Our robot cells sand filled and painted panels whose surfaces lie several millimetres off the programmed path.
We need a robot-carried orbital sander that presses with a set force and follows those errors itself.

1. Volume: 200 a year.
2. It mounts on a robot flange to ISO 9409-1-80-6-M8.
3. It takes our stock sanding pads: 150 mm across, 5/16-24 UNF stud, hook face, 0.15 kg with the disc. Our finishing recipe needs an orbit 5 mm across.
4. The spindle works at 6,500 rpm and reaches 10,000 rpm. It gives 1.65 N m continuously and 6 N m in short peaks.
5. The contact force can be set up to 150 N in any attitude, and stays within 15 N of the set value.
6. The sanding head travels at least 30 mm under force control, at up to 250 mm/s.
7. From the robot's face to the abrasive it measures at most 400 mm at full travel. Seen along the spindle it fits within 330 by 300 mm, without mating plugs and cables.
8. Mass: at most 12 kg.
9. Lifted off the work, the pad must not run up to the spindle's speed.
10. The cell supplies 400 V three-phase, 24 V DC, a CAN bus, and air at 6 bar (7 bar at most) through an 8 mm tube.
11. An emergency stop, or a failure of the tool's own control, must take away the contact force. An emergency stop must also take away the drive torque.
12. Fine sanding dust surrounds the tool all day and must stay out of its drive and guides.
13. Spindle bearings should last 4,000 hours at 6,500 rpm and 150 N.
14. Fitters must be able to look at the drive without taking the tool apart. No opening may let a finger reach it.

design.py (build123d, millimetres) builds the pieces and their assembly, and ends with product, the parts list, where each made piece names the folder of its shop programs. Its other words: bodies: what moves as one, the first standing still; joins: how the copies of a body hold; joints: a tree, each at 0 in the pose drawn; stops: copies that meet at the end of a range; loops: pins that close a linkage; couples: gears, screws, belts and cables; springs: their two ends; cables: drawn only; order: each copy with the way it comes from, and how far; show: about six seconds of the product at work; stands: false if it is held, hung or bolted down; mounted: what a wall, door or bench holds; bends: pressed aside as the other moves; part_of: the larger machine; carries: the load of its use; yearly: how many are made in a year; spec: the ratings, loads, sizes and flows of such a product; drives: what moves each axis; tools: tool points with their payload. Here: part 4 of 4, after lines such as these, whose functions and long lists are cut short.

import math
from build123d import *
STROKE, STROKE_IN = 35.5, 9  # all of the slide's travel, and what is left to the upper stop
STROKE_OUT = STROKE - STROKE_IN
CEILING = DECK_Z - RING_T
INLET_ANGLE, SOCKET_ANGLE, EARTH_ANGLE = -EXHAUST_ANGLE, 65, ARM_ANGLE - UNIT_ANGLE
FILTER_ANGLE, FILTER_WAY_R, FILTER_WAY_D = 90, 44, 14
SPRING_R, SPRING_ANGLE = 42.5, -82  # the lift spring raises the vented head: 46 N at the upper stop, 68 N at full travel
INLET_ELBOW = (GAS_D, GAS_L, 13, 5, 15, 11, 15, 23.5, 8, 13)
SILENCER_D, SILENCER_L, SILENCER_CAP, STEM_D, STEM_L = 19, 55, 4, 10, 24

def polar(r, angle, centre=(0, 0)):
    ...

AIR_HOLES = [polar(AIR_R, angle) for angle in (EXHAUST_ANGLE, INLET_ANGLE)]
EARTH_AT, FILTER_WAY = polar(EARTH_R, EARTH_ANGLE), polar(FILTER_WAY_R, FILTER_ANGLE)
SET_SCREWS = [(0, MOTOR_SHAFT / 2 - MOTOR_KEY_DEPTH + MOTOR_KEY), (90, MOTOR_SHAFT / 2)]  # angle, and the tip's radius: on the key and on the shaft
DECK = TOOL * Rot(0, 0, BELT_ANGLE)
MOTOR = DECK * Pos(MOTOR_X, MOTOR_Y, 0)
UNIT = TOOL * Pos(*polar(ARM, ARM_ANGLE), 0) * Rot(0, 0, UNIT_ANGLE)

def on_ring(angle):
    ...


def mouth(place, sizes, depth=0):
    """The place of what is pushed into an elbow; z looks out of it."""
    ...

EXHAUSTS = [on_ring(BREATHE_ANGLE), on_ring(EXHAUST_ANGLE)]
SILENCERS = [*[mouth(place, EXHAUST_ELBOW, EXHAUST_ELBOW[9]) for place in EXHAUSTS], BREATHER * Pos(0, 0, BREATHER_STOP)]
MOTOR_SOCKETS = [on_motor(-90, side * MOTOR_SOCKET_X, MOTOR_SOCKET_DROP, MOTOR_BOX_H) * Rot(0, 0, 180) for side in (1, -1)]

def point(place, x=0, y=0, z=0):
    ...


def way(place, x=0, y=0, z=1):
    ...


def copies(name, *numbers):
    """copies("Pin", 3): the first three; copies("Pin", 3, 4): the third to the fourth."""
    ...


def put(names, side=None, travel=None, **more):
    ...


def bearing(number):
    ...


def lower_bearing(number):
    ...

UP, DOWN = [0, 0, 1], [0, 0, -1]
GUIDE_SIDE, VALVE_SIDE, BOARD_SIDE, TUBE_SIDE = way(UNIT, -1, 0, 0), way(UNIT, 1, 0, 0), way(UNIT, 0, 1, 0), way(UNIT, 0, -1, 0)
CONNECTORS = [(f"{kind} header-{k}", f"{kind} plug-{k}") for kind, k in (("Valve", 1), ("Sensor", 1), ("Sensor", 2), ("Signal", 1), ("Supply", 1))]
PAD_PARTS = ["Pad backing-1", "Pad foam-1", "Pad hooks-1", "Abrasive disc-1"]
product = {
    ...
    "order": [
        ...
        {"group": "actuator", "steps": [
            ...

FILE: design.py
            {"group": "guide", "steps": [
                put("Guide frame-1"), put(copies("Dowel", 2), UP, 20),
                put(["Rail-1", *copies("Carriage", 2)], GUIDE_SIDE, 20), put(["Rail-2", *copies("Carriage", 3, 4)], GUIDE_SIDE, 20), put([f"Rail screw-{k}" for k in (1, 5, 6, 10)], GUIDE_SIDE, 25),
                *[
                    put([f"Rail screw-{k}", f"Rail screw-{k + 5}"], GUIDE_SIDE, 25, aside={name: [0, 0, by] for name, by in zip(copies("Carriage", 4), 2 * slid)})
                    for k, slid in ((2, (8, 8)), (3, (-12, 2)), (4, (-26, -26)))
                ],
                put("Read head-1", GUIDE_SIDE, 20), put(copies("Reader screw", 2), GUIDE_SIDE, 25),
                {"group": "slider", "steps": [
                    put("Slider-1"), put("Stop post-1", VALVE_SIDE, 25), put("Stop buffer-1", VALVE_SIDE, 15), put("Magnetic scale-1", VALVE_SIDE, 20), put(copies("Dowel", 3, 4), DOWN, 20),
                ]},
                put("@slider", GUIDE_SIDE, 30), put(copies("Carriage screw", 16), GUIDE_SIDE, 20),
            ]},
            put("@guide", DOWN, 20), put(copies("Frame screw", 4), UP, 50),
            {"group": "cylinder", "steps": [put(["Cylinder-1", "Cylinder rod-1"]), *[put([f"Small stud-{k}", f"Small elbow-{k}"], TUBE_SIDE, 15) for k in (1, 2)]]},
            put("@cylinder", VALVE_SIDE, 80), put(copies("Cylinder screw", 4), DOWN, 150),
            {"group": "valve", "steps": [put("Valve-1"), put(copies("Port seal", 2), UP, 10), *[put([f"Small stud-{k}", f"Small elbow-{k}"], TUBE_SIDE, 15) for k in (3, 4)]]},
            put("@valve", DOWN, 150), put(copies("Valve screw", 2), DOWN, 150), put(copies("Pressure sensor", 2), DOWN, 90),
            {"group": "bracket", "steps": [put("Board bracket-1"), put(copies("Standoff", 4), TUBE_SIDE, 15)]},
            put("@bracket", VALVE_SIDE, 75), put(copies("Bracket screw", 2), VALVE_SIDE, 70),
            {"group": "board", "steps": [put("Control board-1"), *[put(list(pair), BOARD_SIDE, 10) for pair in CONNECTORS]]},
            put("@board", BOARD_SIDE, 35), put(copies("Board screw", 4), BOARD_SIDE, 40),
            put("Control socket-1", way(on_ring(SOCKET_ANGLE)), 30), put("Breather filter-1", way(on_ring(FILTER_ANGLE)), 20), put(["Inlet stud-1", "Inlet elbow-1"], way(on_ring(INLET_ANGLE)), 20),
            put("Floating joint-1", DOWN, 50), put("Lift spring-1", DOWN, 150), put("Spring pin-1", way(on_ring(SPRING_ANGLE)), 25),
            put("Foot disc-1", DOWN, 25), put([*copies("Slider screw", 4), "Joint screw-1"], DOWN, 30), put("Spring pin-2", way(on_ring(SPRING_ANGLE)), 25), put("Wide bellows-1", DOWN, 165),
            put(copies("Wide tie", 2), in_place="tied"), put("Nameplate-1", way(on_ring(-105)), 15), put("Port label-1", way(on_ring(-55)), 15),
            *[put([f"Exhaust stud-{k}", f"Exhaust elbow-{k}"], way(place), 20) for k, place in enumerate(EXHAUSTS, 1)],
            put("Earth washer-1", UP, 10), put("Earth screw-1", UP, 15), put("Flange dowel-1", UP, 15),
        ]},
        put("Top plate-1"), put("Jack pin-1", DOWN, 15),
        {"group": "upper bearings", "steps": [
            put("Upper housing-1"), put("Wave washer-1", DOWN, 45), put(bearing(1), DOWN, 45), put("Long spacer-1", DOWN, 40), put(bearing(2), DOWN, 25), put("Bore circlip-1", DOWN, 15),
            put("Hollow shaft-1", DOWN, 65),  # pressed in against a sleeve on the upper inner ring, so no force passes the balls
            put("Short spacer-1", UP, 30), put("Shaft key-1", way(DECK, 1, 0, 0), 25),
        ]},
        put("@upper bearings", DOWN, 30), put(copies("Housing screw", 4), UP, 25),

        {"group": "motor", "steps": [
            put(["Servo motor-1", "Servo rotor-1", "Rating plate-1", "Serial plate-1"]), put(["Power socket-1", "Resolver socket-1"], way(MOTOR_SOCKETS[0]), 15),
            put("Motor key-1", way(DECK, 1, 0, 0), 60),
            put("Motor plate-1", UP, 45), put(copies("Motor washer", 4), DOWN, 190), put(copies("Motor screw", 4), DOWN, 200),
        ]},
        put("@motor", DOWN, 30), put(copies("Clamp washer", 4), UP, 20), put(copies("Clamp screw", 4), UP, 35),
        put(["Spindle pulley-1", "Motor pulley-1"], UP, 35), put("End washer-1", UP, 10), put("End screw-1", UP, 20),
        *[put(f"Pulley screw-{k}", way(MOTOR, *polar(1, angle), 0), 30) for k, (angle, _) in enumerate(SET_SCREWS, 1)],
        # With the clamp screws slack, the belt is hooked round the small pulley and slipped over the large one.
        # The jack screw draws it taut, and then the clamp screws are tightened.
        put("Belt-1", in_place="wound"), put("Jack screw-1", way(DECK, 1, 0, 0), 15),
        put("Cover gasket-1", UP, 25),
        {"group": "cap", "steps": [put("Cover cap-1"), put("Cap gasket-1", DOWN, 12)]},
        {"group": "cover", "steps": [put("Belt cover-1"), put(copies("Cover insert", 5), DOWN, 12), put("Cover insert-6", UP, 12), put("@cap", UP, 12), put("Window screw-1", UP, 15)]},
        put("@cover", UP, 25), put(copies("Cover screw", 5), DOWN, 220), put(["Breather fitting-1", "Release ring-1"], DOWN, 220),
        put("@actuator", DOWN, 220), put("Robot flange-1", UP, 45), put(copies("Flange screw", 4), UP, 55),
        {"group": "spline", "steps": [
            put(["Spline nut-1", "Spline shaft-1"]), put(copies("Flex washer", 2), UP, 70), put("Flex disc-1", UP, 70), put(copies("Nut screw", 2), UP, 75), put(copies("Flex washer", 3, 4), UP, 70),
        ]},
        put("@spline", DOWN, 130), put(copies("Nut screw", 3, 4), DOWN, 120), put("Slim bellows-1", DOWN, 250),
        {"group": "lower plate", "steps": [
            put("Lower housing-1"), put(lower_bearing(2), DOWN, 25), put("Wave washer-2", DOWN, 12),
            put("Bearing cap-1", DOWN, 12), put(copies("Cap screw", 4), DOWN, 15), put("Lower spacer-1", UP, 45), put("Lower plate-1", UP, 20),
            {"group": "collar", "steps": [put("Lower collar-1"), put(lower_bearing(1), DOWN, 20)]},  # its O-rings keep the bearing in the collar
            put("@collar", UP, 12), put(copies("Collar screw", 4), UP, 45),
        ]},
        put("@lower plate", DOWN, 95), put(copies("Plate washer", 4), DOWN, 65), put(copies("Plate screw", 4), DOWN, 80), put(copies("Slim tie", 2), in_place="tied"),
        put("Short spacer-2", DOWN, 35), put("Shaft key-2", [1, 0, 0], 30),
        {"group": "shroud", "steps": [put("Shroud skirt-1"), put("Shroud neck-1", UP, 10)]},
        put("@shroud", DOWN, 80), put(copies("Shroud washer", 4), DOWN, 55), put(copies("Shroud screw", 4), DOWN, 70),
        {"group": "eccentric", "steps": [put("Eccentric-1"), put("Trim weight-1", UP, 15), put(copies("Weight screw", 2), UP, 20)]},
        put("@eccentric", DOWN, 55), put("End washer-2", DOWN, 40), put("End screw-2", DOWN, 50),
        {"group": "pad spindle", "steps": [put("Pad spindle-1"), put(["Pad outer ring-1", "Pad inner ring-1"], UP, 25), put("Shaft circlip-1", UP, 10)]},
        put("@pad spindle", DOWN, 35), put("Counterweight-1", DOWN, 15), put(copies("Counterweight screw", 3), DOWN, 20),
        put("Brake seal-1", DOWN, 20), put(PAD_PARTS, DOWN, 25),
        *[put([f"Silencer stem-{k}", f"Silencer-{k}"], DOWN, 30) for k in (1, 2, 3)],
    ],
    "show": [
        {"move": {"stroke": STROKE_OUT, "spindle": 720, "pad": -660}, "seconds": 1.5},
        {"move": {"stroke": STROKE_OUT - 8, "spindle": 2160, "pad": -1980}, "seconds": 1.2, "steady": True},
        {"move": {"stroke": STROKE_OUT, "spindle": 3600, "pad": -3300}, "seconds": 1.2, "steady": True},
        {"move": {"stroke": -STROKE_IN, "spindle": 4320, "pad": -3960}, "seconds": 1.5},
        {"move": {"stroke": 0}, "seconds": 0.8},
    ],
    "carries": [{"on": ["Pad backing-1"], "newtons": 150, "way": UP}],
    "stands": False,
    "mounted": ["Robot flange-1"],
    "part_of": "industrial robot",
    "spec": {
        "grams": 10000,
        "volts": 400,
        "flows": [
            {"of": "air", "bar": 7, "in": point(mouth(on_ring(INLET_ANGLE), INLET_ELBOW, INLET_ELBOW[9])), "out": point(UNIT, *AIR_HOLES[1], CEILING - 5), "bore": 3},
            {"of": "air", "bar": 0.5, "in": point(UNIT, *AIR_HOLES[0], CEILING - 5), "out": point(SILENCERS[1], z=STEM_L), "bore": 3},
            {"of": "air", "bar": 0.01, "in": point(UNIT, *FILTER_WAY, CEILING + 2), "out": point(on_ring(FILTER_ANGLE), z=3), "bore": 10},
        ],
        "mates": [["Robot flange-1", "PCD 80"]],
        "loads": [{"on": "Pad backing-1", "newtons": 150, "way": UP}, {"joint": "spindle", "newton_metres": 6}, {"joint": "stroke", "newtons": 345}],
    },
}
